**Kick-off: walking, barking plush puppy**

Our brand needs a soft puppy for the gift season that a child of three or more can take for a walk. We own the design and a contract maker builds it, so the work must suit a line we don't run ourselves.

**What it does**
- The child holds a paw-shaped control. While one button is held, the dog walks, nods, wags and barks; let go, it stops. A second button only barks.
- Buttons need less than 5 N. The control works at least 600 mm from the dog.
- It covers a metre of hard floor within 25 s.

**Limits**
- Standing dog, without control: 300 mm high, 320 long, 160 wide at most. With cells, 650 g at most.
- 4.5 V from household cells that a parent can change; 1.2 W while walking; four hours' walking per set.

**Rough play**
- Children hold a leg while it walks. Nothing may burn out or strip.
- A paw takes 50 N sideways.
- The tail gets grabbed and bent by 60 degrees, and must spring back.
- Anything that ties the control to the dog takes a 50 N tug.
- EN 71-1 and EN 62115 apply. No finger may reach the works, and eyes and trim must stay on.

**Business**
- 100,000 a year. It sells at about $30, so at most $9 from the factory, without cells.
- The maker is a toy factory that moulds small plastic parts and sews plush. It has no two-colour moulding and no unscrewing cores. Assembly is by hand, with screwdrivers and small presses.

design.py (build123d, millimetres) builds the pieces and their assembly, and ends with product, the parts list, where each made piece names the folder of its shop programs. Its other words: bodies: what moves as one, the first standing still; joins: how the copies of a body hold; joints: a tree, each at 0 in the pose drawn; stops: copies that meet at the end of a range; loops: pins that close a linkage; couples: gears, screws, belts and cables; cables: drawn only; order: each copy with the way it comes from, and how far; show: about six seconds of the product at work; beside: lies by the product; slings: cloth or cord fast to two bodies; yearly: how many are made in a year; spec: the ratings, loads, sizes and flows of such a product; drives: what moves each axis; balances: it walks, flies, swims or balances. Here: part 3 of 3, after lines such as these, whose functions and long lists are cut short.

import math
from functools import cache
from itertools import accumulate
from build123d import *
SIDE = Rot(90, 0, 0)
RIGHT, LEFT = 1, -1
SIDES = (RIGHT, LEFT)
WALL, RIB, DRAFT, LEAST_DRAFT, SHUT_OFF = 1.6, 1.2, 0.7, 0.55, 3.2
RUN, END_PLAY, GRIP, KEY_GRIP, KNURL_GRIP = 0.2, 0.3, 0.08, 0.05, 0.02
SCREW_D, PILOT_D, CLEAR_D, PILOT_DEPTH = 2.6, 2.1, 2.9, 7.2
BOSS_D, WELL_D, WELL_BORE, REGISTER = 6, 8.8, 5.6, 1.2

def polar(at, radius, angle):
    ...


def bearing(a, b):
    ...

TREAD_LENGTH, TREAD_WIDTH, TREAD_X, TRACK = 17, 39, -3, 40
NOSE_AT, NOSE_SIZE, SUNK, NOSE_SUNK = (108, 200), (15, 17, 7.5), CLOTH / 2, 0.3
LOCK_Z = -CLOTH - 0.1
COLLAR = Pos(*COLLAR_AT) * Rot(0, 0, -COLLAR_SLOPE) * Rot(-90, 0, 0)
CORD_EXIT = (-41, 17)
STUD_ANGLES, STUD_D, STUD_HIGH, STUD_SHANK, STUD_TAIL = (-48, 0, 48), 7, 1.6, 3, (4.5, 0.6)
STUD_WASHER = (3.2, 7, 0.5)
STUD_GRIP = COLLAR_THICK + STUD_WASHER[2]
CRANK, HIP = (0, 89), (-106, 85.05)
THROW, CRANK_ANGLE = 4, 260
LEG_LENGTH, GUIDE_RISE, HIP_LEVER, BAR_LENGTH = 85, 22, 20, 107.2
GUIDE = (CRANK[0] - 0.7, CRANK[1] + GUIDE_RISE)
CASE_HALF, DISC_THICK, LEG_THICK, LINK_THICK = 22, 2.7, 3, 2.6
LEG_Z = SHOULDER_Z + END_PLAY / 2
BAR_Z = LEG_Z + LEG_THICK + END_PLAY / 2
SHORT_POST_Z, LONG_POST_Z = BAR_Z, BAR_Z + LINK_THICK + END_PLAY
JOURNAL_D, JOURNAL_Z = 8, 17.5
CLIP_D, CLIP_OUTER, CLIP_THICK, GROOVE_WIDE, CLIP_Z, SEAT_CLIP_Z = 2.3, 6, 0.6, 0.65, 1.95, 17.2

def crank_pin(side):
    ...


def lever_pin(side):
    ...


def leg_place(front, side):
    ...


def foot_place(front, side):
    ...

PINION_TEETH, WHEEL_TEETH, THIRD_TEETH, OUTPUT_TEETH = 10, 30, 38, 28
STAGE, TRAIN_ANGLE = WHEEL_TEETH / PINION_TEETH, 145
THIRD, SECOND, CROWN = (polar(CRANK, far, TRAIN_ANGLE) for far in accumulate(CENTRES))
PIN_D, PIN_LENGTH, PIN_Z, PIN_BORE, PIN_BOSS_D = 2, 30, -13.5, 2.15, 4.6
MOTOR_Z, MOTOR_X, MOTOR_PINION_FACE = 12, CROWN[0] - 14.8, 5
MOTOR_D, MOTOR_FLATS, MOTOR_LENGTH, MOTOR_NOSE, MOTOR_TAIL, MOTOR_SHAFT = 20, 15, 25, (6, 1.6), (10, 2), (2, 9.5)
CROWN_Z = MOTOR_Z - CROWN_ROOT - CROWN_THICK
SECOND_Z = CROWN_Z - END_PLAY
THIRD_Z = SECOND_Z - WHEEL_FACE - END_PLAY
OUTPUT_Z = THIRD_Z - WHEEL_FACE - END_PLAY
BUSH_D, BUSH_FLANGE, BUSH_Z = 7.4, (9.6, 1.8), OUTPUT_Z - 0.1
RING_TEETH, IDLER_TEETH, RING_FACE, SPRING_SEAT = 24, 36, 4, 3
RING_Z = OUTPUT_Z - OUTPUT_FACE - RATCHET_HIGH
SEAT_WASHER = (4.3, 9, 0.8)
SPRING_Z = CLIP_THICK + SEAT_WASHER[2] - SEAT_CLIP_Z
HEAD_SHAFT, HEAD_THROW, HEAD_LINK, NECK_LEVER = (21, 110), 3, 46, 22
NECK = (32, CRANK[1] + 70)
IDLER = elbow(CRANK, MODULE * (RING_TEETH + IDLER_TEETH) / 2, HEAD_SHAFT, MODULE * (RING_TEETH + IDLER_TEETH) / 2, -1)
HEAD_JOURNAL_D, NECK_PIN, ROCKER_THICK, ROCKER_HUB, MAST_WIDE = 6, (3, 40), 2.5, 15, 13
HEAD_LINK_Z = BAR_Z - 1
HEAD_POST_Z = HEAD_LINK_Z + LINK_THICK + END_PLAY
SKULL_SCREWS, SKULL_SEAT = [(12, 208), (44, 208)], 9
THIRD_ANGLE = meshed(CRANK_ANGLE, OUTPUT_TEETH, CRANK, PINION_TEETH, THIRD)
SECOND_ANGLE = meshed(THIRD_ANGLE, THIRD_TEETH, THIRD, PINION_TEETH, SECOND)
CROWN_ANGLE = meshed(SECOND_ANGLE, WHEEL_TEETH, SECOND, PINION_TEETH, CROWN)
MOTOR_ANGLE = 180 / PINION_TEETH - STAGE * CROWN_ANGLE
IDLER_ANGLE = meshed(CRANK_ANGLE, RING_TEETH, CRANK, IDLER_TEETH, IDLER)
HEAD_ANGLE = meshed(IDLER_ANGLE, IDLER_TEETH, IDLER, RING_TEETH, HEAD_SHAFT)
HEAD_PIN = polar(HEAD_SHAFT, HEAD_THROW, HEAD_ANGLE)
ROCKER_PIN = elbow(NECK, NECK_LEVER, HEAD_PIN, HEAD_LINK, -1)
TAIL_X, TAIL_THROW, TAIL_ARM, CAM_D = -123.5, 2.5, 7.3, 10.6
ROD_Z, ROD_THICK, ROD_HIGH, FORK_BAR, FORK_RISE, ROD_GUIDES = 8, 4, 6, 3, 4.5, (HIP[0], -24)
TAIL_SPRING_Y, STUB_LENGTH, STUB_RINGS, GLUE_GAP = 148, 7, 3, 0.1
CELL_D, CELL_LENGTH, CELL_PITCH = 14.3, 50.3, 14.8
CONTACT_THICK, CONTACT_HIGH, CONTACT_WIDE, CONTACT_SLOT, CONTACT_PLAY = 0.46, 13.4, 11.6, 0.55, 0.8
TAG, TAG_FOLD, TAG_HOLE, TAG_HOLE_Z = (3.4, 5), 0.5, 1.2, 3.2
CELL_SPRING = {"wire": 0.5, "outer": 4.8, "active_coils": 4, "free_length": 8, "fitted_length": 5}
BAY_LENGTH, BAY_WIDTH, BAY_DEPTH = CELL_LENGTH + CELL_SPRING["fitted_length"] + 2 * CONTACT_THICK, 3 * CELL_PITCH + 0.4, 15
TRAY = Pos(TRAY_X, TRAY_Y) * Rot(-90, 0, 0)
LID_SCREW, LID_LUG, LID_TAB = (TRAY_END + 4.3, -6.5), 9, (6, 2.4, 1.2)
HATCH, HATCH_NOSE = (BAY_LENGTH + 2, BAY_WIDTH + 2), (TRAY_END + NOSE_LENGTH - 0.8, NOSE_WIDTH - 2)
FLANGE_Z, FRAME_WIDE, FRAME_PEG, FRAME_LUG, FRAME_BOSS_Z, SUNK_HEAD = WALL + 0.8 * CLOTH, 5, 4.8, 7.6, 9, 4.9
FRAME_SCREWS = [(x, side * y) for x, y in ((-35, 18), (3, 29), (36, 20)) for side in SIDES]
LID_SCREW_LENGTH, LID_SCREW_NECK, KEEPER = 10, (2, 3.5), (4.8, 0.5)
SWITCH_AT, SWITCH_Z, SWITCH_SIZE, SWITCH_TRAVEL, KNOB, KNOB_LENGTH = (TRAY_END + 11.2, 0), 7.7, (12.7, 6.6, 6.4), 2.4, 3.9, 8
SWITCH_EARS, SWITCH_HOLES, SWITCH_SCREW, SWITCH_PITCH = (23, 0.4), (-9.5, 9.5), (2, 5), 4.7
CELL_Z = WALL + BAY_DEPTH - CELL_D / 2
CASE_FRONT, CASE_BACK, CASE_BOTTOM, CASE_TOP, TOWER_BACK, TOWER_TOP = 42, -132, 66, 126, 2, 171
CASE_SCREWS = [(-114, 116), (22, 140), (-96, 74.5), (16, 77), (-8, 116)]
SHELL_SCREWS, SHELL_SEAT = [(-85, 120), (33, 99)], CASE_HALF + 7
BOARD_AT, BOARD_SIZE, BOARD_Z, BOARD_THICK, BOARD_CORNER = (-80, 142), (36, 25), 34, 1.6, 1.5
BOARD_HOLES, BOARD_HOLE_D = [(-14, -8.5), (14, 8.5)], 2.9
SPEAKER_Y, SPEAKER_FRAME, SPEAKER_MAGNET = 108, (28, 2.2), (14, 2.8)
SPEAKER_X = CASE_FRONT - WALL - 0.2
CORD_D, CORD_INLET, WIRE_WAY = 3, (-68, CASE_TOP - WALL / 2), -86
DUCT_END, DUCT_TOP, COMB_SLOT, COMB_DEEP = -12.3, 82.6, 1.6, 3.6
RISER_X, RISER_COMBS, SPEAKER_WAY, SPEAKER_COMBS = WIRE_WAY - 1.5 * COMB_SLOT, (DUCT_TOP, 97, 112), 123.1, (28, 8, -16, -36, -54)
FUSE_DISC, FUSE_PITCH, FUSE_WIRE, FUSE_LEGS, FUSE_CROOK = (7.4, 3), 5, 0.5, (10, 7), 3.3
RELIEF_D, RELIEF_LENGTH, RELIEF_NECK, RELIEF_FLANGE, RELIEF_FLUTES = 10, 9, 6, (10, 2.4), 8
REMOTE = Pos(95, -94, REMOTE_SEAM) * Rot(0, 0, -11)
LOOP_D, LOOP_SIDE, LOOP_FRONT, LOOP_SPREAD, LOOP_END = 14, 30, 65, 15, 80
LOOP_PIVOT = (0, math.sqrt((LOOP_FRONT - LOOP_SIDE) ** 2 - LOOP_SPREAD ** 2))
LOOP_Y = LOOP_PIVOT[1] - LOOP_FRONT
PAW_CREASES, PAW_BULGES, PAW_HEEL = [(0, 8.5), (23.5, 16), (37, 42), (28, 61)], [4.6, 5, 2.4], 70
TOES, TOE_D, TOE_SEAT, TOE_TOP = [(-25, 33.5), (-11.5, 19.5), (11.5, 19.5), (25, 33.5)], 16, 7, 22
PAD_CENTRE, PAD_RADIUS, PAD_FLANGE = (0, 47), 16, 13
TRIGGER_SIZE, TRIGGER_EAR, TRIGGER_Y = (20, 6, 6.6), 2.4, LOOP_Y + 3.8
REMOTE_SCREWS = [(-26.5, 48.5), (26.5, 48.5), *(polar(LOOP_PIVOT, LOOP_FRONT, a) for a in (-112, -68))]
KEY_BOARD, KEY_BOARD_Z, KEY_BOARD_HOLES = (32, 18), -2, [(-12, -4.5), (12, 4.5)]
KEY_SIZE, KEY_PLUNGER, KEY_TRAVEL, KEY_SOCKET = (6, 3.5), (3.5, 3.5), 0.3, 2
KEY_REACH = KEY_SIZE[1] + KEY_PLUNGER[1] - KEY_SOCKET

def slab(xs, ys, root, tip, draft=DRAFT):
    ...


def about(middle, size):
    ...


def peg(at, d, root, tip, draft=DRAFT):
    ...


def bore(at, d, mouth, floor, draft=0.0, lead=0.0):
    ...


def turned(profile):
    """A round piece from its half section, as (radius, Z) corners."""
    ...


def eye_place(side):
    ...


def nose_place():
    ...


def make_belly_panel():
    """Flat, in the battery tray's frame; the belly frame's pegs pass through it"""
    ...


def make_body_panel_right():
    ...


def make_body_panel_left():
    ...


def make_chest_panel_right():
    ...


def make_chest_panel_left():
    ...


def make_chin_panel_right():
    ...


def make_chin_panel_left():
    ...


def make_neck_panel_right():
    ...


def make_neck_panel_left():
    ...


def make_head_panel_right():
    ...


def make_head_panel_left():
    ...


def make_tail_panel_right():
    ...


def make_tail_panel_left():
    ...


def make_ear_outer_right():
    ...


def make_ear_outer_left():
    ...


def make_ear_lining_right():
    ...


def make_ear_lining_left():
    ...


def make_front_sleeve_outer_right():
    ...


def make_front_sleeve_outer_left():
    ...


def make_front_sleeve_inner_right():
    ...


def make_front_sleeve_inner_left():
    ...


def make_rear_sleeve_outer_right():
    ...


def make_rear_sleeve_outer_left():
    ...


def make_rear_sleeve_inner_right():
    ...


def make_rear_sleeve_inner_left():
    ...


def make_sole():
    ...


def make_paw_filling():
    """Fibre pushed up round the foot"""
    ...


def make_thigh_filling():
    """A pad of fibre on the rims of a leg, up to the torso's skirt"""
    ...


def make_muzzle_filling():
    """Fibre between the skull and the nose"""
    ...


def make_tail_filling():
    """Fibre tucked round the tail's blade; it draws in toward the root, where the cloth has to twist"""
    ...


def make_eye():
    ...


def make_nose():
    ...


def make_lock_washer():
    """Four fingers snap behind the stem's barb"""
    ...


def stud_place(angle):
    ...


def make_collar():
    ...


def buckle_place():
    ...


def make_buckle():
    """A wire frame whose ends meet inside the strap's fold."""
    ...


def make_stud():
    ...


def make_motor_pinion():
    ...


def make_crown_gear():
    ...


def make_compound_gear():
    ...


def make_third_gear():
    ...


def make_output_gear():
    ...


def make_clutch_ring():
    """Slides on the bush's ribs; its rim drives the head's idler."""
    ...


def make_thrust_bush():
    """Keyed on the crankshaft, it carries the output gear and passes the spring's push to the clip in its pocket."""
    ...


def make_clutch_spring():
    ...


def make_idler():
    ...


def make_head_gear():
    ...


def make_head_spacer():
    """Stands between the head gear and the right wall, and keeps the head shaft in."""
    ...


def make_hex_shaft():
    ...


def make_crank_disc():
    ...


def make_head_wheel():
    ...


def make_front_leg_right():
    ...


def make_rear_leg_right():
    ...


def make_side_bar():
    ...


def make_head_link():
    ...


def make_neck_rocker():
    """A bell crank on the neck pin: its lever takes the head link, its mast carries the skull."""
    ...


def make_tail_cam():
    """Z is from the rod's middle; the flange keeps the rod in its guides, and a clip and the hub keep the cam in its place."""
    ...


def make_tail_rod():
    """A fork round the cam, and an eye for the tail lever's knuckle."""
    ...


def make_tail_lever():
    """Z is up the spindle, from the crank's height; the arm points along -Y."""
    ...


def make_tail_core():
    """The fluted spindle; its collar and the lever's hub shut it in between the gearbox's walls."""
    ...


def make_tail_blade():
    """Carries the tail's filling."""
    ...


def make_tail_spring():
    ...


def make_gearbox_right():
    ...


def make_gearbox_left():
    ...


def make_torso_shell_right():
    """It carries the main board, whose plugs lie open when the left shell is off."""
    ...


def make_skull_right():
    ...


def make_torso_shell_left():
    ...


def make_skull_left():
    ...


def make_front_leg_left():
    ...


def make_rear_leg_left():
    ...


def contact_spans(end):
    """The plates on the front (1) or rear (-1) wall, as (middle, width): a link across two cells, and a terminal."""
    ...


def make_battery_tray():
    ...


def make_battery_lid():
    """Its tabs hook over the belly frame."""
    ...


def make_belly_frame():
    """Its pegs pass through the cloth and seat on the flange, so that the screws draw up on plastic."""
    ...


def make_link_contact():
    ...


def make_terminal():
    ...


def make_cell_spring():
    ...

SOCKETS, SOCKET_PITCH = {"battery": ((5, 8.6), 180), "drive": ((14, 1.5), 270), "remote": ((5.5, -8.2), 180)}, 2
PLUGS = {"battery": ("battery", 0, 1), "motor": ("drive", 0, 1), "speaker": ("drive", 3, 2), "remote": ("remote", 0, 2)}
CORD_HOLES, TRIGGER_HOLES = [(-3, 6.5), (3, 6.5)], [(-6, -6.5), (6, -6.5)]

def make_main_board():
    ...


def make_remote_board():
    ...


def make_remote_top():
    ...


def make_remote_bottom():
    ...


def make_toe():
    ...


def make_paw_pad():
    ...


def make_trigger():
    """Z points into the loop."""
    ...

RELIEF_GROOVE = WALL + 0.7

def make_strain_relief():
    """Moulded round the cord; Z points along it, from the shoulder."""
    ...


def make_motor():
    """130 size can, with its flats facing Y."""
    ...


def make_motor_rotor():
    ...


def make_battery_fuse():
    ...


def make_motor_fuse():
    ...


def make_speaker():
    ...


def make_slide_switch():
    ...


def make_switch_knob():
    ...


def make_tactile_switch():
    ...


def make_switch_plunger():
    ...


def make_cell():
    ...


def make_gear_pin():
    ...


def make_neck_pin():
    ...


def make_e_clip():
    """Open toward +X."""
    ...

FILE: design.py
SCREW_LENGTH, LINK_SCREW_LENGTH, WASHER_HEAD, SCREW_PITCH = 8, 6, 7.5, 1.17


def tapping_screw(d, length, washer=0, neck=None):
    r, head, high = d / 2, 0.945 * d, 0.83 * d
    shank = [(r, -neck[1]), (neck[0] / 2, -neck[1]), (neck[0] / 2, 0)] if neck else [(r, 0)]
    with BuildPart() as screw:
        add(turned([(0, -length), (0.1 * d, -length), (r, 0.8 * d - length), *shank, (head, 0), (head, 0.48 * d), (0.64 * d, high), (0, high)]))
        if washer:
            peg((0, 0), washer, 0, 0.6, 0)
        for sizes in ((0.23, 0.54), (0.54, 0.23)):
            add(slab(*(about(0, size * d) for size in sizes), high + 0.05, 0.35 * d, 12), mode=Mode.SUBTRACT)
    return screw.part


def make_screw():
    return tapping_screw(SCREW_D, SCREW_LENGTH)


def make_link_screw():
    return tapping_screw(SCREW_D, LINK_SCREW_LENGTH, WASHER_HEAD)


def make_lid_screw():
    return tapping_screw(SCREW_D, LID_SCREW_LENGTH, neck=LID_SCREW_NECK)


def plain_washer(hole, outer, thick):
    with BuildPart() as washer:
        peg((0, 0), outer, 0, thick, 0)
        bore((0, 0), hole, 0, thick)
    return washer.part


def make_keeper_washer():
    return plain_washer(LID_SCREW_NECK[0] + 0.1, *KEEPER)


def make_seat_washer():
    return plain_washer(*SEAT_WASHER)


def make_stud_washer():
    return plain_washer(*STUD_WASHER)


def make_frame_screw():
    r, head = SCREW_D / 2, SUNK_HEAD / 2
    with BuildPart() as screw:
        add(turned([(0, -SCREW_LENGTH), (0.2 * r, -SCREW_LENGTH), (r, 1.6 * r - SCREW_LENGTH), (r, r - head - 0.1), (head, -0.1), (head, 0), (0, 0)]))
        for sizes in ((0.23, 0.54), (0.54, 0.23)):
            add(slab(*(about(0, size * SCREW_D) for size in sizes), 0.05, -r, 12), mode=Mode.SUBTRACT)
    return screw.part


def make_switch_screw():
    return tapping_screw(*SWITCH_SCREW)


# ---- Places


def on(at, z=0.0, angle=0.0):
    return SIDE * Pos(*at, z) * Rot(0, 0, angle)


def facing(side):
    """Turns a piece's +Z toward that flank."""
    return Rot(0 if side == RIGHT else 180, 0, 0)


def screw_on(at, z, side):
    return on(at, side * z) * facing(side)


def on_foot(front, side):
    return SIDE * foot_place(front, side) * Pos(0, 0, side * TRACK)


def on_thigh(front, side):
    return SIDE * leg_place(front, side) * Pos(0, -LEG_LENGTH, side * LEG_Z) * Rot(0, 0 if side == RIGHT else 180, 0)


def contact_place(end, y):
    return SIDE * TRAY * Plane((end * BAY_LENGTH / 2, y, WALL + BAY_DEPTH), x_dir=(0, end, 0), z_dir=(-end, 0, 0)).location


def cell_place(k):
    """The minus end of the right (-1), middle (0) or left (1) cell's room; the outer cells have plus in front."""
    way = 1 if k else -1
    return SIDE * TRAY * Plane((way * (CONTACT_THICK - BAY_LENGTH / 2), k * CELL_PITCH, CELL_Z), x_dir=(0, 1, 0), z_dir=(way, 0, 0)).location


MOTOR = SIDE * Plane((MOTOR_X, CROWN[1], MOTOR_Z), x_dir=(0, 1, 0), z_dir=(1, 0, 0)).location
BRUSHES = {pin: (MOTOR_X - MOTOR_LENGTH + 1.5, CROWN[1] - 3 * pin, MOTOR_Z - MOTOR_FLATS / 2) for pin in SIDES}
# A fuse's crook is soldered to the plus terminal's tag, beside its hole, or to a brush tag
ON_CROOK = Pos(-FUSE_LEGS[0], -FUSE_PITCH / 2, -FUSE_CROOK)
BATTERY_FUSE = contact_place(1, -CELL_PITCH) * Plane((0, -WALL - CONTACT_THICK, TAG[1] - 0.6), x_dir=(0, 0, -1), z_dir=(0, 1, 0)).location * ON_CROOK
MOTOR_FUSE = SIDE * Pos(*BRUSHES[1]) * ON_CROOK
MAIN_BOARD = on(BOARD_AT, BOARD_Z) * facing(LEFT)
REMOTE_BOARD = REMOTE * Pos(*PAD_CENTRE, KEY_BOARD_Z)
SWITCH = SIDE * TRAY * Pos(*SWITCH_AT, SWITCH_Z) * Rot(0, 0, 90)
SPEAKER = SIDE * Plane((SPEAKER_X, SPEAKER_Y, 0), x_dir=(0, 1, 0), z_dir=(1, 0, 0)).location
TRIGGER = REMOTE * Pos(0, TRIGGER_Y, 0) * Rot(-90, 0, 0)
KEYS = [REMOTE_BOARD * Pos(0, 0, BOARD_THICK), TRIGGER * Pos(0, 0, -KEY_REACH)]
RELIEFS = [REMOTE * Pos(0, PAW_HEEL + 0.05, 0) * Rot(-90, 0, 0), on((CORD_INLET[0], CASE_TOP + 0.05)) * Rot(-90, 0, 0)]
LEGS = [(True, RIGHT), (True, LEFT), (False, RIGHT), (False, LEFT)]

if __name__ == "__main__":
    gear_pin, hex_shaft, clip, crank_disc, side_bar = make_gear_pin(), make_hex_shaft(), make_e_clip(), make_crank_disc(), make_side_bar()
    screw, switch_screw, link_screw, cell, cell_spring = make_screw(), make_switch_screw(), make_link_screw(), make_cell(), make_cell_spring()
    link_contact, terminal, key, plunger, relief, toe = make_link_contact(), make_terminal(), make_tactile_switch(), make_switch_plunger(), make_strain_relief(), make_toe()
    sole, filling, thigh_filling, eye, lock_washer = make_sole(), make_paw_filling(), make_thigh_filling(), make_eye(), make_lock_washer()
    stud, stud_washer, frame_screw = make_stud(), make_stud_washer(), make_frame_screw()
    assembly = Compound(children=[
        SIDE * make_gearbox_right(),  # Gearbox right-1
        SIDE * make_gearbox_left(),  # Gearbox left-1
        MOTOR * make_motor(),  # Motor-1
        MOTOR * make_motor_rotor(),  # Motor rotor-1
        MOTOR * Pos(0, 0, MOTOR_SHAFT[1]) * Rot(0, 0, MOTOR_ANGLE - 90) * make_motor_pinion(),  # Motor pinion-1
        MOTOR_FUSE * make_motor_fuse(),  # Motor fuse-1
        *[on(at, PIN_Z) * gear_pin for at in (CROWN, SECOND, THIRD, IDLER)],  # Gear pin
        on(CROWN, CROWN_Z, CROWN_ANGLE) * make_crown_gear(),  # Crown gear-1
        on(SECOND, SECOND_Z, SECOND_ANGLE) * make_compound_gear(),  # Compound gear-1
        on(THIRD, THIRD_Z, THIRD_ANGLE) * make_third_gear(),  # Third gear-1
        on(CRANK, OUTPUT_Z, CRANK_ANGLE) * make_output_gear(),  # Output gear-1
        on(CRANK, RING_Z, CRANK_ANGLE) * make_clutch_ring(),  # Clutch ring-1

        on(CRANK, SPRING_Z) * make_clutch_spring(),  # Clutch spring-1
        on(CRANK, CLIP_THICK - SEAT_CLIP_Z) * make_seat_washer(),  # Seat washer-1
        on(CRANK, 0, CRANK_ANGLE) * hex_shaft,  # Hex shaft-1
        on(HEAD_SHAFT, 0, HEAD_ANGLE) * hex_shaft,  # Hex shaft-2
        on(CRANK, BUSH_Z, CRANK_ANGLE) * make_thrust_bush(),  # Thrust bush-1
        *[on(CRANK, z, 180) * clip for z in (CLIP_Z - CLIP_THICK, -CLIP_Z, -SEAT_CLIP_Z)],  # E-clip
        on(HEAD_SHAFT, JOURNAL_Z - END_PLAY) * make_head_spacer(),  # Head spacer-1
        *[on(CRANK, 0, bearing(CRANK, crank_pin(side))) * facing(side) * crank_disc for side in SIDES],  # Crank disc
        on(IDLER, RING_Z, IDLER_ANGLE) * make_idler(),  # Idler-1
        on(HEAD_SHAFT, RING_Z, HEAD_ANGLE) * make_head_gear(),  # Head gear-1
        on(HEAD_SHAFT, 0, HEAD_ANGLE) * make_head_wheel(),  # Head wheel-1
        on(HEAD_PIN, HEAD_LINK_Z, bearing(HEAD_PIN, ROCKER_PIN)) * make_head_link(),  # Head link-1
        on(NECK) * make_neck_rocker(),  # Neck rocker-1
        on(NECK, -NECK_PIN[1] / 2) * make_neck_pin(),  # Neck pin-1
        on(CRANK, ROD_Z) * make_tail_cam(),  # Tail cam-1
        on(CRANK, ROD_Z) * make_tail_rod(),  # Tail rod-1
        Pos(TAIL_X, 0, CRANK[1]) * make_tail_lever(),  # Tail lever-1
        SIDE * make_tail_core(),  # Tail core-1
        Pos(TAIL_X, 0, TAIL_SPRING_Y) * make_tail_spring(),  # Tail spring-1
        SIDE * make_tail_blade(),  # Tail blade-1
        SIDE * leg_place(True, RIGHT) * Pos(0, 0, LEG_Z) * make_front_leg_right(),  # Front leg right-1
        SIDE * leg_place(True, LEFT) * Pos(0, 0, -LEG_Z) * make_front_leg_left(),  # Front leg left-1
        SIDE * leg_place(False, RIGHT) * Pos(0, 0, LEG_Z) * make_rear_leg_right(),  # Rear leg right-1
        SIDE * leg_place(False, LEFT) * Pos(0, 0, -LEG_Z) * make_rear_leg_left(),  # Rear leg left-1
        *[on(crank_pin(side), side * BAR_Z, bearing(crank_pin(side), lever_pin(side))) * facing(side) * side_bar for side in SIDES],  # Side bar
        *[screw_on(at, SHORT_POST_Z, side) * link_screw for at in (GUIDE, HIP) for side in SIDES],  # Link screw
        *[screw_on(pin(side), LONG_POST_Z, side) * link_screw for pin in (crank_pin, lever_pin) for side in SIDES],  # Link screw
        *[screw_on(at, HEAD_POST_Z, RIGHT) * link_screw for at in (HEAD_PIN, ROCKER_PIN)],  # Link screw
        SIDE * TRAY * make_battery_tray(),  # Battery tray-1
        SIDE * TRAY * make_battery_lid(),  # Battery lid-1
        *[contact_place(end, contact_spans(end)[0][0]) * link_contact for end in SIDES],  # Link contact
        *[contact_place(end, contact_spans(end)[1][0]) * terminal for end in SIDES],  # Terminal
        BATTERY_FUSE * make_battery_fuse(),  # Battery fuse-1
        *[cell_place(k) * cell_spring for k in (-1, 0, 1)],  # Cell spring
        *[cell_place(k) * Pos(0, 0, CELL_SPRING["fitted_length"]) * cell for k in (-1, 0, 1)],  # Cell
        SWITCH * make_slide_switch(),  # Slide switch-1
        SWITCH * Pos(SWITCH_TRAVEL / 2, 0, 0) * make_switch_knob(),  # Switch knob-1
        *[SWITCH * Pos(x, 0, SWITCH_EARS[1]) * switch_screw for x in SWITCH_HOLES],  # Switch screw
        MAIN_BOARD * make_main_board(),  # Main board-1
        SPEAKER * make_speaker(),  # Speaker-1
        SIDE * make_torso_shell_right(),  # Torso shell right-1
        SIDE * make_torso_shell_left(),  # Torso shell left-1
        SIDE * make_skull_right(),  # Skull right-1
        SIDE * make_skull_left(),  # Skull left-1
        *[screw_on(at, REGISTER + WALL, LEFT) * screw for at in CASE_SCREWS],  # Screw
        *[screw_on(at, SHELL_SEAT + WALL, side) * screw for side in SIDES for at in SHELL_SCREWS],  # Screw
        *[screw_on(at, SKULL_SEAT + WALL, side) * screw for side in SIDES for at in SKULL_SCREWS],  # Screw
        *[MAIN_BOARD * Pos(*at, BOARD_THICK) * screw for at in BOARD_HOLES],  # Screw
        *[REMOTE_BOARD * Pos(*at, BOARD_THICK) * screw for at in KEY_BOARD_HOLES],  # Screw
        *[REMOTE * Pos(*at, -REGISTER - WALL) * facing(LEFT) * screw for at in REMOTE_SCREWS],  # Screw
        SIDE * TRAY * Pos(*LID_SCREW, 0) * facing(LEFT) * make_lid_screw(),  # Lid screw-1
        SIDE * TRAY * Pos(*LID_SCREW, WALL) * make_keeper_washer(),  # Keeper washer-1
        SIDE * TRAY * make_belly_frame(),  # Belly frame-1
        *[SIDE * TRAY * Pos(*at) * facing(LEFT) * frame_screw for at in FRAME_SCREWS],  # Frame screw
        SIDE * TRAY * make_belly_panel(),  # Belly panel-1
        SIDE * make_body_panel_right(),  # Body panel right-1
        SIDE * make_body_panel_left(),  # Body panel left-1
        SIDE * make_chest_panel_right(),  # Chest panel right-1
        SIDE * make_chest_panel_left(),  # Chest panel left-1
        SIDE * make_chin_panel_right(),  # Chin panel right-1
        SIDE * make_chin_panel_left(),  # Chin panel left-1
        SIDE * make_neck_panel_right(),  # Neck panel right-1
        SIDE * make_neck_panel_left(),  # Neck panel left-1
        SIDE * make_head_panel_right(),  # Head panel right-1
        SIDE * make_head_panel_left(),  # Head panel left-1
        SIDE * make_tail_panel_right(),  # Tail panel right-1
        SIDE * make_tail_panel_left(),  # Tail panel left-1
        SIDE * make_ear_outer_right(),  # Ear outer right-1
        SIDE * make_ear_outer_left(),  # Ear outer left-1
        SIDE * make_ear_lining_right(),  # Ear lining right-1
        SIDE * make_ear_lining_left(),  # Ear lining left-1
        SIDE * make_front_sleeve_outer_right(),  # Front sleeve outer right-1
        SIDE * make_front_sleeve_outer_left(),  # Front sleeve outer left-1
        SIDE * make_front_sleeve_inner_right(),  # Front sleeve inner right-1
        SIDE * make_front_sleeve_inner_left(),  # Front sleeve inner left-1
        SIDE * make_rear_sleeve_outer_right(),  # Rear sleeve outer right-1
        SIDE * make_rear_sleeve_outer_left(),  # Rear sleeve outer left-1
        SIDE * make_rear_sleeve_inner_right(),  # Rear sleeve inner right-1
        SIDE * make_rear_sleeve_inner_left(),  # Rear sleeve inner left-1
        *[on_foot(*leg_) * Rot(-90, 0, 0) * sole for leg_ in LEGS],  # Sole
        *[on_foot(*leg_) * filling for leg_ in LEGS],  # Paw filling
        *[on_thigh(*leg_) * thigh_filling for leg_ in LEGS],  # Thigh filling
        SIDE * make_muzzle_filling(),  # Muzzle filling-1
        SIDE * make_tail_filling(),  # Tail filling-1
        *[SIDE * eye_place(side) * Pos(0, 0, -SUNK) * eye for side in SIDES],  # Eye
        SIDE * nose_place() * Pos(0, 0, -SUNK) * make_nose(),  # Nose-1
        *[SIDE * place * Pos(0, 0, LOCK_Z) * lock_washer for place in (eye_place(RIGHT), eye_place(LEFT), nose_place())],  # Lock washer
        SIDE * COLLAR * make_collar(),  # Collar-1
        SIDE * COLLAR * buckle_place() * make_buckle(),  # Buckle-1
        *[SIDE * COLLAR * stud_place(angle) * stud for angle in STUD_ANGLES],  # Stud
        *[SIDE * COLLAR * stud_place(angle) * Pos(0, 0, -STUD_GRIP) * stud_washer for angle in STUD_ANGLES],  # Stud washer
        REMOTE * make_remote_top(),  # Remote top-1
        REMOTE * make_remote_bottom(),  # Remote bottom-1
        *[REMOTE * Pos(*at, TOE_SEAT) * toe for at in TOES],  # Toe
        REMOTE * make_paw_pad(),  # Paw pad-1
        TRIGGER * make_trigger(),  # Trigger-1
        REMOTE_BOARD * make_remote_board(),  # Remote board-1
        *[place * key for place in KEYS],  # Tactile switch
        *[place * plunger for place in KEYS],  # Switch plunger
        *[place * relief for place in RELIEFS],  # Strain relief
    ])


# ---- The product


def spot(at, z=0.0):
    """A point of the side view, in the product's frame."""
    return [round(at[0], 4), round(-z, 4), round(at[1], 4)]


def point(place, *local):
    return [round(v, 3) for v in (place * Pos(*local)).position]


def way(place, *local):
    return [round(v, 4) for v in (place * Pos(*local)).position - place.position]


def copies(name, *numbers):
    return [f"{name}-{n}" for n in numbers]


def made(name, material, finish, **more):
    return {name: {"folder": name.lower().replace(" ", "_"), "material": material, "finish": finish, **more}}


FLANK = {RIGHT: "right", LEFT: "left"}
ACROSS, UP, DOWN, AHEAD = [0, 1, 0], [0, 0, 1], [0, 0, -1], [1, 0, 0]
FROM = {RIGHT: [0, -1, 0], LEFT: [0, 1, 0]}
PLUSH, PINK, TEAL, IVORY, WHITE = "#f0d6b2 fabric", "#f6a0ee plastic", "#1cc8cc plastic", "#e9e2d0 plastic", "#f5f5f2 plastic"
PANELS = [f"{kind} {flank_}" for kind in ("Body panel", "Chest panel", "Neck panel", "Head panel", "Chin panel", "Tail panel", "Ear outer", "Ear lining",
                                          "Front sleeve outer", "Front sleeve inner", "Rear sleeve outer", "Rear sleeve inner") for flank_ in FLANK.values()]
MOTOR_NAME = "brushed DC motor 130 with knurled shaft, 4.5 V, 8600 rpm and 0.08 A free, 4 mNm and 0.96 A stalled, with 100 nF suppression capacitor"
SWITCH_NAME, KEY_NAME, FIBRE = "miniature panel slide switch SPDT 12.7 x 6.6, ears at 19 centres, 8 mm knob, 5 A 28 V", "tactile switch 6 x 6 x 7, 50 mA 12 V", "polyester fibre wadding"

pieces = {
    "Motor": {"bought": MOTOR_NAME, "finish": "zinc steel", "material": "steel", "grams": 12},
    "Motor rotor": {"bought": MOTOR_NAME, "finish": "steel", "material": "steel", "grams": 6},
    "Gear pin": {"bought": f"ISO2338 {PIN_D}x{PIN_LENGTH}"},
    "Neck pin": {"bought": f"ISO2338 {NECK_PIN[0]}x{NECK_PIN[1]}"},
    "E-clip": {"bought": f"DIN6799 {CLIP_D}", "flexible": True},
    "Seat washer": {"bought": "ISO7089 M4"},
    "Stud washer": {"bought": "ISO7089 M3"},
    "Screw": {"bought": f"TAPPING {SCREW_D}x{SCREW_LENGTH}"},
    "Switch screw": {"bought": f"TAPPING {SWITCH_SCREW[0]}x{SWITCH_SCREW[1]}"},
    "Lid screw": {"bought": f"captive thread forming screw {SCREW_D} x {LID_SCREW_LENGTH}", "finish": "zinc steel", "material": "steel", "grams": 0.5,
                  "threads": [{"male": True, "d": SCREW_D, "pitch": -SCREW_PITCH, "from": [0, 0, -LID_SCREW_NECK[1]], "to": [0, 0, -LID_SCREW_LENGTH]}]},
    "Frame screw": {"bought": f"countersunk thread forming screw KA {SCREW_D} x {SCREW_LENGTH}", "finish": "zinc steel", "material": "steel", "grams": 0.3,
                    "threads": [{"male": True, "d": SCREW_D, "pitch": -SCREW_PITCH, "from": [0, 0, -1.3], "to": [0, 0, -SCREW_LENGTH]}]},
    "Keeper washer": {"bought": f"nylon retaining washer {KEEPER[0]} x {KEEPER[1]} for a {SCREW_D} screw", "finish": "white plastic", "material": "PA6", "grams": 0.01, "flexible": True},
    "Link screw": {"bought": f"washer head thread forming screw PWA {SCREW_D} x {LINK_SCREW_LENGTH}", "finish": "zinc steel", "material": "steel", "grams": 0.5,
                   "threads": [{"male": True, "d": SCREW_D, "pitch": -SCREW_PITCH, "from": [0, 0, 0], "to": [0, 0, -LINK_SCREW_LENGTH]}]},
    "Cell": {"bought": "CELL AA"},
    "Battery fuse": {"bought": "radial resettable fuse, 0.9 A hold, 1.8 A trip, 30 V", "finish": "yellow plastic", "material": "PA6", "grams": 0.3},
    "Motor fuse": {"bought": "radial resettable fuse, 0.3 A hold, 0.6 A trip, 60 V", "finish": "yellow plastic", "material": "PA6", "grams": 0.3},
    "Slide switch": {"bought": SWITCH_NAME, "finish": "zinc steel", "material": "steel", "grams": 2},
    "Switch knob": {"bought": SWITCH_NAME, "finish": "black plastic", "material": "PA6", "grams": 0.1},
    "Tactile switch": {"bought": KEY_NAME, "finish": "black plastic", "material": "PA6", "grams": 0.2},
    "Switch plunger": {"bought": KEY_NAME, "finish": "dark grey plastic", "material": "PA6", "grams": 0.05},
    "Speaker": {"bought": "speaker 28 mm, 8 ohm, 0.25 W", "finish": "dark grey plastic", "material": "steel", "grams": 5},
    "Paw filling": {"bought": FIBRE, "finish": "white fabric", "material": "felt", "grams": 1.5},
    "Thigh filling": {"bought": FIBRE, "finish": "white fabric", "material": "felt", "grams": 0.5},
    "Muzzle filling": {"bought": FIBRE, "finish": "white fabric", "material": "felt", "grams": 1},
    "Tail filling": {"bought": FIBRE, "finish": "white fabric", "material": "felt", "grams": 2.5},
}
for names, material, finish in (
        (["Gearbox right", "Gearbox left", "Battery tray", "Battery lid", "Belly frame", "Neck rocker", "Torso shell right", "Torso shell left"], "ABS", IVORY),
        (["Front leg right", "Front leg left", "Rear leg right", "Rear leg left", "Eye", "Nose"], "ABS", "black plastic"),
        (["Skull right", "Skull left"], "PP", IVORY),
        (["Motor pinion", "Crown gear", "Compound gear", "Third gear", "Output gear", "Clutch ring", "Thrust bush", "Idler", "Head gear", "Head spacer", "Crank disc", "Head wheel",
          "Side bar", "Head link", "Tail cam", "Tail rod", "Tail lever", "Lock washer"], "acetal (POM)", WHITE), (["Tail core", "Tail blade"], "PA6", WHITE),
        (["Hex shaft"], "bolt steel 23MnB4", "blackened steel"), (["Clutch spring", "Tail spring"], "spring steel", "steel"), (["Cell spring"], "spring steel", "nickel"),
        (["Main board", "Remote board"], "FR4", "green"),
        ([*PANELS, "Belly panel"], "fabric", PLUSH), (["Sole"], "fabric", "#efbf9e fabric"), (["Collar"], "leather", "#e62a5c leather"),
        (["Buckle"], "mild steel S235", "nickel"), (["Remote top", "Remote bottom"], "ABS", PINK), (["Toe", "Paw pad", "Trigger"], "ABS", TEAL), (["Strain relief"], "TPE", PINK)):
    for name in names:
        pieces |= made(name, material, finish)
for name, material in (("Stud", "brass C260"), ("Link contact", "steel DC01"), ("Terminal", "steel DC01")):
    pieces |= made(name, material, "nickel", set=True)

bodies = {
    "frame": ["Gearbox right-1"],
    "crank": ["Hex shaft-1", "Crank disc-1", "Crank disc-2", "Tail cam-1", "Thrust bush-1", "Output gear-1", "Clutch ring-1", "Clutch spring-1", "Seat washer-1", *copies("E-clip", 1, 2, 3),
              *copies("Link screw", 5, 6)],
    "third gear": ["Third gear-1"], "second gear": ["Compound gear-1"], "crown gear": ["Crown gear-1"], "rotor": ["Motor rotor-1", "Motor pinion-1"],
    "idler": ["Idler-1"], "head shaft": ["Hex shaft-2", "Head gear-1", "Head wheel-1", "Head spacer-1", "Link screw-9"], "head link": ["Head link-1"],
    "head": ["Neck rocker-1", "Link screw-10", "Skull right-1", "Skull left-1", *copies("Screw", 10, 11, 12, 13), "Eye-1", "Eye-2", "Nose-1", *copies("Lock washer", 1, 2, 3),
             "Muzzle filling-1", *[f"{name}-1" for name in PANELS if name.startswith(("Head", "Chin", "Ear"))]],
    "tail rod": ["Tail rod-1"], "tail": ["Tail core-1", "Tail lever-1", "Tail spring-1", "Tail blade-1", "Tail filling-1", "Tail panel right-1", "Tail panel left-1"],
    "switch knob": ["Switch knob-1"], "paw pad": ["Paw pad-1", "Switch plunger-1"], "trigger": ["Trigger-1", "Switch plunger-2"],
}
joins = [
    ["Motor pinion-1", "Motor rotor-1", "press"], *[[name, "Hex shaft-1", "press"] for name in copies("Crank disc", 1, 2)], *[[name, "Hex shaft-1", "snap"] for name in copies("E-clip", 1, 2, 3)],
    *[[name, "Hex shaft-2", "press"] for name in ("Head gear-1", "Head wheel-1")], ["Tail core-1", "Tail lever-1", "press"],
    # The tail's coil is potted on its two stubs with epoxy
    *[[name, "Tail spring-1", "glue"] for name in ("Tail core-1", "Tail blade-1")],
    ["Cell spring-1", "Link contact-2", "solder"], ["Cell spring-2", "Link contact-1", "solder"], ["Cell spring-3", "Terminal-2", "solder"],
    *[[plate, "Battery tray-1", "stake"] for plate in copies("Link contact", 1, 2) + copies("Terminal", 1, 2)],
    ["Battery fuse-1", "Terminal-1", "solder"], ["Motor fuse-1", "Motor-1", "solder"],
    ["Tactile switch-1", "Remote board-1", "solder"], *[[toe_, "Remote top-1", "glue"] for toe_ in copies("Toe", 1, 2, 3, 4)],
    # Pad and trigger are pushed on to their plungers; their flanges keep them in if the fit is slack
    ["Paw pad-1", "Switch plunger-1", "press"], ["Trigger-1", "Switch plunger-2", "press"],
    # Eyes and nose pinch the cloth against their washers; a dab of hot melt keeps them from turning
    ["Eye-1", "Head panel right-1", "glue"], ["Eye-2", "Head panel left-1", "glue"], ["Nose-1", "Head panel right-1", "glue"],
    ["Lock washer-1", "Eye-1", "snap"], ["Lock washer-2", "Eye-2", "snap"], ["Lock washer-3", "Nose-1", "snap"],
    # The buckle has no prong: bar tacks through the strap close its fold and its lap, and go on into the neck
    ["Collar-1", "Neck panel right-1", "sew"],
    *[[f"Stud-{n}", other, "stake"] for n in (1, 2, 3) for other in ("Collar-1", f"Stud washer-{n}")],
    *[[f"{kind} panel right-1", f"{kind} panel left-1", "sew"] for kind in ("Body", "Chest", "Neck", "Head", "Chin", "Tail")],
]
joints = [
    {"name": "walk", "type": "hinge", "on": "frame", "moves": "crank", "at": spot(CRANK), "axis": ACROSS},
    *[{"name": name, "type": "hinge", "on": "frame", "moves": name, "at": spot(at), "axis": ACROSS}
      for name, at in (("third gear", THIRD), ("second gear", SECOND), ("crown gear", CROWN), ("idler", IDLER), ("head shaft", HEAD_SHAFT))],
    {"name": "rotor", "type": "hinge", "on": "frame", "moves": "rotor", "at": point(MOTOR), "axis": AHEAD},
    {"name": "head link", "type": "hinge", "on": "head shaft", "moves": "head link", "at": spot(HEAD_PIN, HEAD_LINK_Z), "axis": ACROSS},
    {"name": "nod", "type": "hinge", "on": "frame", "moves": "head", "at": spot(NECK), "axis": ACROSS},
    {"name": "tail rod", "type": "slide", "on": "frame", "moves": "tail rod", "at": spot((ROD_GUIDES[1], CRANK[1]), ROD_Z), "axis": AHEAD, "range": [-TAIL_THROW, TAIL_THROW]},
    {"name": "wag", "type": "hinge", "on": "frame", "moves": "tail", "at": spot((TAIL_X, CASE_TOP)), "axis": UP},
    {"name": "on off", "type": "slide", "on": "frame", "moves": "switch knob", "at": point(SWITCH), "axis": way(SWITCH, -1, 0, 0), "range": [0, SWITCH_TRAVEL], "holds_by": ["Switch knob-1", "Slide switch-1"]},
    {"name": "paw pad", "type": "slide", "on": "frame", "moves": "paw pad", "at": point(KEYS[0]), "axis": DOWN, "range": [0, KEY_TRAVEL], "holds_by": ["Switch plunger-1", "Tactile switch-1"]},
    {"name": "trigger", "type": "slide", "on": "frame", "moves": "trigger", "at": point(TRIGGER), "axis": way(TRIGGER, 0, 0, -1), "range": [0, KEY_TRAVEL], "holds_by": ["Switch plunger-2", "Tactile switch-2"]},
]
loops = [
    {"between": ["head link", "head"], "at": spot(ROCKER_PIN, HEAD_LINK_Z + LINK_THICK / 2), "axis": ACROSS},
    {"between": ["tail rod", "crank"], "type": "slot", "at": spot((CRANK[0], CRANK[1] - TAIL_THROW), ROD_Z), "axis": ACROSS, "along": UP},
    {"between": ["tail rod", "tail"], "type": "slot", "at": spot((TAIL_X, CRANK[1]), TAIL_ARM), "axis": UP, "along": ACROSS},
]
slings = [[f"{kind.title()} panel {flank_}-1", "frame", kind] for kind in ("head", "tail") for flank_ in FLANK.values()]
for n, side in enumerate(SIDES, 1):
    name = FLANK[side]
    front, rear, bar = f"front leg {name}", f"rear leg {name}", f"side bar {name}"
    bodies |= {front: [f"Front leg {name}-1", f"Sole-{n}", f"Paw filling-{n}", f"Thigh filling-{n}"], bar: [f"Side bar-{n}"],
               rear: [f"Rear leg {name}-1", f"Sole-{n + 2}", f"Paw filling-{n + 2}", f"Thigh filling-{n + 2}", f"Link screw-{n + 6}"]}
    joints += [{"name": front, "type": "hinge", "on": "crank", "moves": front, "at": spot(crank_pin(side), side * (LEG_Z + LEG_THICK / 2)), "axis": ACROSS},
               {"name": bar, "type": "hinge", "on": "crank", "moves": bar, "at": spot(crank_pin(side), side * (BAR_Z + LINK_THICK / 2)), "axis": ACROSS},
               {"name": rear, "type": "hinge", "on": "frame", "moves": rear, "at": spot(HIP, side * (LEG_Z + LEG_THICK / 2)), "axis": ACROSS}]
    loops += [{"between": [front, "frame"], "type": "slot", "at": spot(GUIDE, side * (LEG_Z + LEG_THICK / 2)), "axis": ACROSS, "along": way(SIDE * leg_place(True, side), 0, 1, 0)},
              {"between": [bar, rear], "at": spot(lever_pin(side), side * (BAR_Z + LINK_THICK / 2)), "axis": ACROSS}]
    for limb, end, trunk, paw_ in ((front, "Front", "Chest", n), (rear, "Rear", "Body", n + 2)):
        sleeve = [f"{end} sleeve {face} {name}-1" for face in ("outer", "inner")]
        bodies[limb] += sleeve
        slings += [[panel, "frame", limb] for panel in sleeve]
        joins += [[*sleeve, "sew"], *[[f"{soft}-{paw_}", f"{end} leg {name}-1", "glue"] for soft in ("Sole", "Paw filling", "Thigh filling")],
                  *[["Belly panel-1", other, "sew"] for other in (sleeve[1], f"{trunk} panel {name}-1")], *[[panel, other, "sew"] for panel in sleeve for other in (f"Sole-{paw_}", f"{trunk} panel {name}-1")]]
    # Hot melt holds soles and filling on the feet, and the skin on the shells
    joins += [*[[f"{trunk} panel {name}-1", f"Torso shell {name}-1", "glue"] for trunk in ("Body", "Chest", "Neck")],
              *[[f"{a} {name}-1", f"{b} {name}-1", "sew"] for a, b in (("Chest panel", "Body panel"), ("Neck panel", "Chest panel"), ("Head panel", "Neck panel"), ("Chin panel", "Head panel"),
                                                                     ("Tail panel", "Body panel"), ("Ear outer", "Ear lining"), ("Ear outer", "Head panel"), ("Ear lining", "Head panel"))]]


def put(names, start, travel=60, **more):
    return {"put": [names] if isinstance(names, str) else names, "from": start, "travel": travel, **more}


def first(*names):
    return {"put": list(names)}


def clipped(name):
    return {"put": [name], "path": [[CLIP_OUTER, 0, 0], [0, 60, 0]]}


def group(name, *steps):
    return {"group": name, "steps": list(steps)}


order = [
    group("motor", first("Motor-1", "Motor rotor-1"), put("Motor pinion-1", AHEAD, 12), put("Motor fuse-1", FROM[LEFT], 10)),
    group("crankshaft", first("Crank disc-1"), put("Hex shaft-1", FROM[LEFT], 15)),
    group("head shaft", first("Head wheel-1"), put("Hex shaft-2", FROM[LEFT], 15)),
    group("tail", first("Tail core-1"), put("Tail lever-1", DOWN, 15), put("Tail spring-1", UP, 10), put("Tail blade-1", UP, 10)),
    group("front link", first("Link contact-1"), put("Cell spring-2", [-1, 0, 0], 10)),
    group("rear link", first("Link contact-2"), put("Cell spring-1", AHEAD, 10)),
    group("minus terminal", first("Terminal-2"), put("Cell spring-3", AHEAD, 10)),
    group("tray", first("Battery tray-1"), put("Terminal-1", DOWN, 25), *[put(f"@{name}", DOWN, 25) for name in ("front link", "rear link", "minus terminal")],
          put("Battery fuse-1", UP, 10), put(["Slide switch-1", "Switch knob-1"], UP, 25), put(copies("Switch screw", 1, 2), UP, 20)),
    group("right shell", first("Torso shell right-1"), put("Main board-1", FROM[LEFT], 45), put(copies("Screw", 14, 15), FROM[LEFT], 45)),
    # Teeth, pins, journals and posts are greased as they go in
    first("Gearbox right-1"), put(copies("Gear pin", 1, 2, 3, 4) + ["Neck pin-1"], FROM[LEFT]), put("@motor", FROM[LEFT]), put("@crankshaft", FROM[RIGHT]), put("@head shaft", FROM[RIGHT]),
    *[put(name, FROM[LEFT]) for name in ("Tail rod-1", "Tail cam-1", "@tail", "Crown gear-1", "Compound gear-1", "Third gear-1")],
    clipped("E-clip-1"), clipped("E-clip-2"), *[put(name, FROM[LEFT]) for name in ("Thrust bush-1", "Output gear-1", "Clutch ring-1", "Clutch spring-1", "Seat washer-1")], clipped("E-clip-3"),
    *[put(name, FROM[LEFT]) for name in ("Idler-1", "Head spacer-1", "Head gear-1", "Neck rocker-1", "Speaker-1", "Strain relief-2", "@tray", "Gearbox left-1", copies("Screw", 1, 2, 3, 4, 5),
                                         "Crank disc-2")],
    put("Head link-1", FROM[RIGHT]), put(copies("Link screw", 9, 10), FROM[RIGHT]),
]
for n, side in enumerate(SIDES, 1):
    name, out = FLANK[side], FROM[side]
    order += [put([f"Front leg {name}-1", f"Rear leg {name}-1"], out), put(f"Side bar-{n}", out), put(copies("Link screw", n, n + 2, n + 4, n + 6), out),
              put("@right shell" if side == RIGHT else "Torso shell left-1", out, 80), put(copies("Screw", 2 * n + 4, 2 * n + 5), out)]
order += [put("Tail filling-1", FROM[RIGHT]), put(copies("Thigh filling", 1, 3), FROM[RIGHT], 25), put(copies("Thigh filling", 2, 4), FROM[LEFT], 25),
          put(copies("Paw filling", 1, 2, 3, 4), DOWN, 45), put(copies("Sole", 1, 2, 3, 4), DOWN, 20), put("Belly panel-1", DOWN, 12)]
for n, side in enumerate(SIDES, 1):
    name, out = FLANK[side], FROM[side]
    eye_way = way(SIDE * eye_place(side), 0, 0, 1)
    order += [group(f"face {name}", first(f"Head panel {name}-1"), put(f"Chin panel {name}-1", out, 40), put(f"Eye-{n}", eye_way, 15), put(f"Lock washer-{n}", [-v for v in eye_way], 10),
                    put(f"Ear lining {name}-1", out, 30), put(f"Ear outer {name}-1", out, 30)),
              put([f"Front sleeve inner {name}-1", f"Rear sleeve inner {name}-1"], FROM[-side], 30), *[put(f"{kind} panel {name}-1", out, 80) for kind in ("Body", "Chest", "Neck", "Tail")],
              put([f"Front sleeve outer {name}-1", f"Rear sleeve outer {name}-1"], out)]
nose_way = way(SIDE * nose_place(), 0, 0, 1)
order += [
    group("collar", first("Buckle-1"), {"put": ["Collar-1"], "in_place": "threaded"},
          *[put(f"{name}-{n}", way(SIDE * COLLAR * stud_place(angle), 0, 0, out), 6) for n, angle in enumerate(STUD_ANGLES, 1) for name, out in (("Stud washer", -1), ("Stud", 1))]),
    put("@collar", way(SIDE * COLLAR, 0, 0, 1), 100),
    put("Skull right-1", FROM[RIGHT], 80), put(copies("Screw", 10, 11), FROM[RIGHT]), put("Skull left-1", FROM[LEFT], 80), put(copies("Screw", 12, 13), FROM[LEFT]),
    put("Muzzle filling-1", AHEAD, 25), group("nose", first("Nose-1"), put("Lock washer-3", [-v for v in nose_way], 10)), put("@nose", nose_way, 20),
    put("@face right", FROM[RIGHT], 80), put("@face left", FROM[LEFT], 80), put("Belly frame-1", DOWN, 10), put(copies("Frame screw", *range(1, 7)), DOWN, 12),
    # The lid's screw is driven through its keeper the first time, and keeps it from then on
    put(copies("Cell", 1, 2, 3), DOWN, 25), put("Keeper washer-1", DOWN, 10),
    {"put": ["Battery lid-1"], "turn": {"at": point(SIDE * TRAY, -HATCH[0] / 2, 0, WALL), "axis": ACROSS, "angle": 5}, "path": [[3, 0, -0.25], [0, 0, -12]]}, put("Lid screw-1", DOWN, 20),
    group("remote top", first("Remote top-1"), put(copies("Toe", 1, 2, 3, 4), DOWN, 30), put("Paw pad-1", DOWN, 30)),
    group("remote board", first("Remote board-1"), put(["Tactile switch-1", "Switch plunger-1"], UP, 10)),
    group("trigger", first("Tactile switch-2", "Switch plunger-2"), put("Trigger-1", way(TRIGGER, 0, 0, 1), 10)),
    group("remote", first("Remote bottom-1"), put("@remote board", UP, 25), put(copies("Screw", 16, 17), UP, 25), put("@trigger", UP, 15),
          put("Strain relief-1", UP, 15), put("@remote top", UP, 30), put(copies("Screw", 18, 19, 20, 21), DOWN, 25)),
    put("@remote", UP, 60),
]


def lead(colour, d, points, start=None, end=None):
    """A cable on the frame through these points, each passed in the direction of its neighbours."""
    points = [Vector(*p) for p in points]
    steps = [(b - a).normalized() for a, b in zip(points, points[1:])]
    aims = [Vector(*start) if start else steps[0], *((a + b).normalized() for a, b in zip(steps, steps[1:])), Vector(*end) if end else steps[-1]]
    return {"d": d, "finish": colour, "through": [["frame", [round(v, 2) for v in p], [round(v, 3) for v in aim]] for p, aim in zip(points, aims)]}


def inside(*points):
    return [spot(p[:2], p[2]) for p in points]


def combed(pin):
    """The depth at which a pair's plus (1) or minus (-1) lead lies in a comb."""
    return (COMB_DEEP + pin * 1.2) / 2


def plugged(pair, pin):
    """The last stretch of a lead: out through the gearbox's top, and into its pin of a socket on the main board."""
    socket, *pins = PLUGS[pair]
    (first_pin, row), lane = SOCKETS[socket], RISER_X + COMB_SLOT * list(PLUGS).index(pair)
    at = polar(first_pin, SOCKET_PITCH * pins[pin < 0], row)
    return [*inside(*((lane, CASE_TOP + rise, combed(pin)) for rise in (-5, -WALL / 2, 3))), *(point(MAIN_BOARD, *at, BOARD_THICK + z) for z in (17, 9, 0))]


def riser(pin):
    return [*inside(*((RISER_X, y, combed(pin)) for y in RISER_COMBS)), *plugged("battery", pin)]


WIRE, RED, BLACK = 1.0, "red plastic", "black plastic"
MINUS_TAG = point(contact_place(-1, CELL_PITCH), 0, -WALL - CONTACT_THICK, TAG_HOLE_Z)
FUSE_ENDS = [point(place, FUSE_LEGS[1], -FUSE_PITCH / 2, 0) for place in (BATTERY_FUSE, MOTOR_FUSE)]
SWITCH_PINS = [point(SWITCH, x, 0, SWITCH_SIZE[2] + 3) for x in (0, SWITCH_PITCH)]
RELIEF_INNER = -RELIEF_GROOVE - RELIEF_FLANGE[1]
CORD_RUN = [(119, 10, 28), (134, 55, 30), (157, 95, 31), (172, 120, 28), (180, 150, 14), (170, 162, 7), (148, 178, 18), (126, 182, 26), (107, 178, 18), (84, 170, 15), (65, 158, 23), (52, 135, 45), (36, 115, 55), (30, 100, 67)]

# One rail: 4.5 V from three AA cells, 0.25 A walking and 0.9 A at most. Plus terminal > 0.9 A battery fuse, on its tag > slide switch > socket J1 > MOSFET Q3 against reversed cells; minus terminal > J1.
# Motor, 0.73 A stalled in this circuit, which trips its own 0.3 A fuse: pins 1 and 2 of socket J2, switched by MOSFET Q1 with flyback diode D1, and wired the way round that walks forward.
# Speaker, 8 ohm: pins 3 and 4 of J2, driven by transistor Q2. The slide switch cuts everything.
# Remote: two cores of the cord > socket J3, an analogue input of the chip. The trigger pulls it to 3 % of the rail and walks; the paw pad, behind 10 kilohm, to 20 % and barks.
# The chip is programmed at the board's test. It sleeps between presses, and makes its bark from pulses in place of a recording
cables = [
    lead(RED, WIRE, [FUSE_ENDS[0], *inside((-26, 79, 8), (-19.5, 79, 2.5), (-15.6, 76.6, 0.2)), SWITCH_PINS[0]], AHEAD, DOWN),
    lead(RED, WIRE, [SWITCH_PINS[1], *inside((-15.6, 76.6, -4.6), (-21, 79.6, -3), (-34, 79.6, 2), (-78, 78.6, 2.4), (-86.4, 78.9, 2.4)), *riser(1)], UP),
    lead(BLACK, WIRE, [MINUS_TAG, *inside((-80.6, 78.6, -12), (-82, 78.8, -4), (-86.4, 78.9, 0.6)), *riser(-1)], UP),
    lead("orange plastic", WIRE, [FUSE_ENDS[1], *inside((-75, 102.3, 4.6), (-81, 106, 5), (-84.4, 113, 3)), *plugged("motor", 1)], FROM[RIGHT]),
    lead("brown plastic", WIRE, [*inside(BRUSHES[-1], (-72.4, 113.3, 1.2), (-82, 115, 1.2)), *plugged("motor", -1)], FROM[LEFT]),
]
for pin, colour in ((1, "white plastic"), (-1, "grey plastic")):
    cables += [
        lead("yellow plastic", WIRE, [*inside((SPEAKER_X - SPEAKER_FRAME[1], SPEAKER_Y + 12.4, combed(2.5 * pin)), (32, SPEAKER_WAY - 0.2, combed(pin)), *((x, SPEAKER_WAY, combed(pin)) for x in SPEAKER_COMBS),
                                              *((x, y, combed(pin)) for x, y in ((-57, 122.8), (-63, 119), (-72, 117.6), (-81.6, 117.6)))), *plugged("speaker", pin)], [-1, 0, 0]),
        lead(colour, WIRE, [point(RELIEFS[1], 0, -0.6 * pin, RELIEF_INNER), *inside(*((x, y, 0.6 * pin + z) for x, y, z in ((-70.4, 116.4, -1), (-76, 115, -1), (-81.6, 116.6, 1)))), *plugged("remote", pin)], DOWN),
    ]
    cord_hole, trigger_hole = ((PAD_CENTRE[0] + x, PAD_CENTRE[1] + y) for x, y in (CORD_HOLES[pin > 0], TRIGGER_HOLES[pin > 0]))
    board_top = KEY_BOARD_Z + BOARD_THICK
    round_loop = [*(polar(LOOP_PIVOT, LOOP_FRONT + out, a) for out, a in ((0.5, -81), (3.6, -73), (4, -67))), *(polar((LOOP_SPREAD, 0), LOOP_SIDE + 2, a) for a in (-45, -15, 15, 45)), (24, 31)]
    cables += [
        lead(colour, WIRE, [point(RELIEFS[0], 0.6 * pin, 0, RELIEF_INNER), point(REMOTE, 1.2 * pin, 61.5, 1.6), point(REMOTE, 2.2 * pin, 57, 3.2), point(REMOTE, *cord_hole, board_top)], way(REMOTE, 0, -1, 0), DOWN),
        lead(colour, 0.8, [point(REMOTE, pin * KEY_SIZE[0] / 2, LOOP_Y, 1.4), *(point(REMOTE, pin * x, y, 1.4) for x, y in round_loop), point(REMOTE, pin * 10.5, trigger_hole[1] - 2, 3.6),
                           point(REMOTE, *trigger_hole, board_top)], way(REMOTE, pin, 0, 0), DOWN),
    ]
cables.append(lead(PINK, CORD_D, [point(RELIEFS[0], 0, 0, RELIEF_INNER), point(RELIEFS[0], 0, 0, RELIEF_LENGTH), *CORD_RUN, (5, 96, 74), (-40, 92, 70), (-85, 86, 78), (-98, 78, 110), (-72, 70, 142), (-36, 58, 165),
                                  *(point(SIDE * COLLAR, CORD_EXIT[0], y, CORD_EXIT[1] + rise) for y, rise in ((40, 5.5), (27, 3.4), (20, 0), (13, -3.4))),
                                  *inside((-17, 153, -3), (-24, 143, 2), (-38, 141, 2), (-57, 145, 0)),
                                  point(RELIEFS[1], 0, 0, RELIEF_LENGTH), point(RELIEFS[1], 0, 0, RELIEF_INNER)]))
for k in (1, -2):
    cables[-1]["through"][k][2] = cables[-1]["through"][0 if k > 0 else -1][2]

product = {
    "name": "Walking, barking plush puppy toy with paw remote",
    "yearly": 100000,
    "pieces": pieces, "bodies": bodies, "joins": joins, "joints": joints, "loops": loops, "slings": slings,
    "couples": [
        {"follows": "third gear", "drive": "walk", "ratio": -OUTPUT_TEETH / PINION_TEETH, "between": ["Third gear-1", "Output gear-1"]},
        {"follows": "second gear", "drive": "third gear", "ratio": -THIRD_TEETH / PINION_TEETH, "between": ["Compound gear-1", "Third gear-1"]},
        {"follows": "crown gear", "drive": "second gear", "ratio": -STAGE, "between": ["Crown gear-1", "Compound gear-1"]},
        {"follows": "rotor", "drive": "crown gear", "ratio": STAGE, "between": ["Motor pinion-1", "Crown gear-1"]},
        {"follows": "idler", "drive": "walk", "ratio": -RING_TEETH / IDLER_TEETH, "between": ["Idler-1", "Clutch ring-1"]},
        {"follows": "head shaft", "drive": "idler", "ratio": -IDLER_TEETH / RING_TEETH, "between": ["Head gear-1", "Idler-1"]},
    ],
    "stops": [{"joint": "on off", "at": at, "between": ["Switch knob-1", "Slide switch-1"]} for at in (0, SWITCH_TRAVEL)]
             + [{"joint": joint, "at": at, "between": [f"Switch plunger-{n}", f"Tactile switch-{n}"]} for n, joint in ((1, "paw pad"), (2, "trigger")) for at in (0, KEY_TRAVEL)],
    # 4.7 ohm and 4.6 mNm/A behind 1.5 ohm of cells and fuses, through 96 to 1 at 66 %: 0.25 A and 64 rpm at the rated torque.
    # The motor would stall at 0.19 N m on new cells and 0.15 at 3.6 V, so the clutch limits the peak
    "drives": [{"joint": "walk", "by": ["Motor-1", "Motor rotor-1"], "rated": 0.05, "peak": 0.15, "speed": 385, "brake": False}],
    "balances": True,
    "cables": cables,
    "order": order,
    "beside": ["Remote bottom-1"],
    "show": [{"move": {"trigger": KEY_TRAVEL}, "seconds": 0.4}, {"move": {"walk": 1800}, "seconds": 5, "steady": True}, {"move": {"trigger": 0}, "seconds": 0.4}],
    "spec": {"grams": 540, "volts": 4.5, "watts": 1.2, "run_hours": 4, "use": "toy"},
}
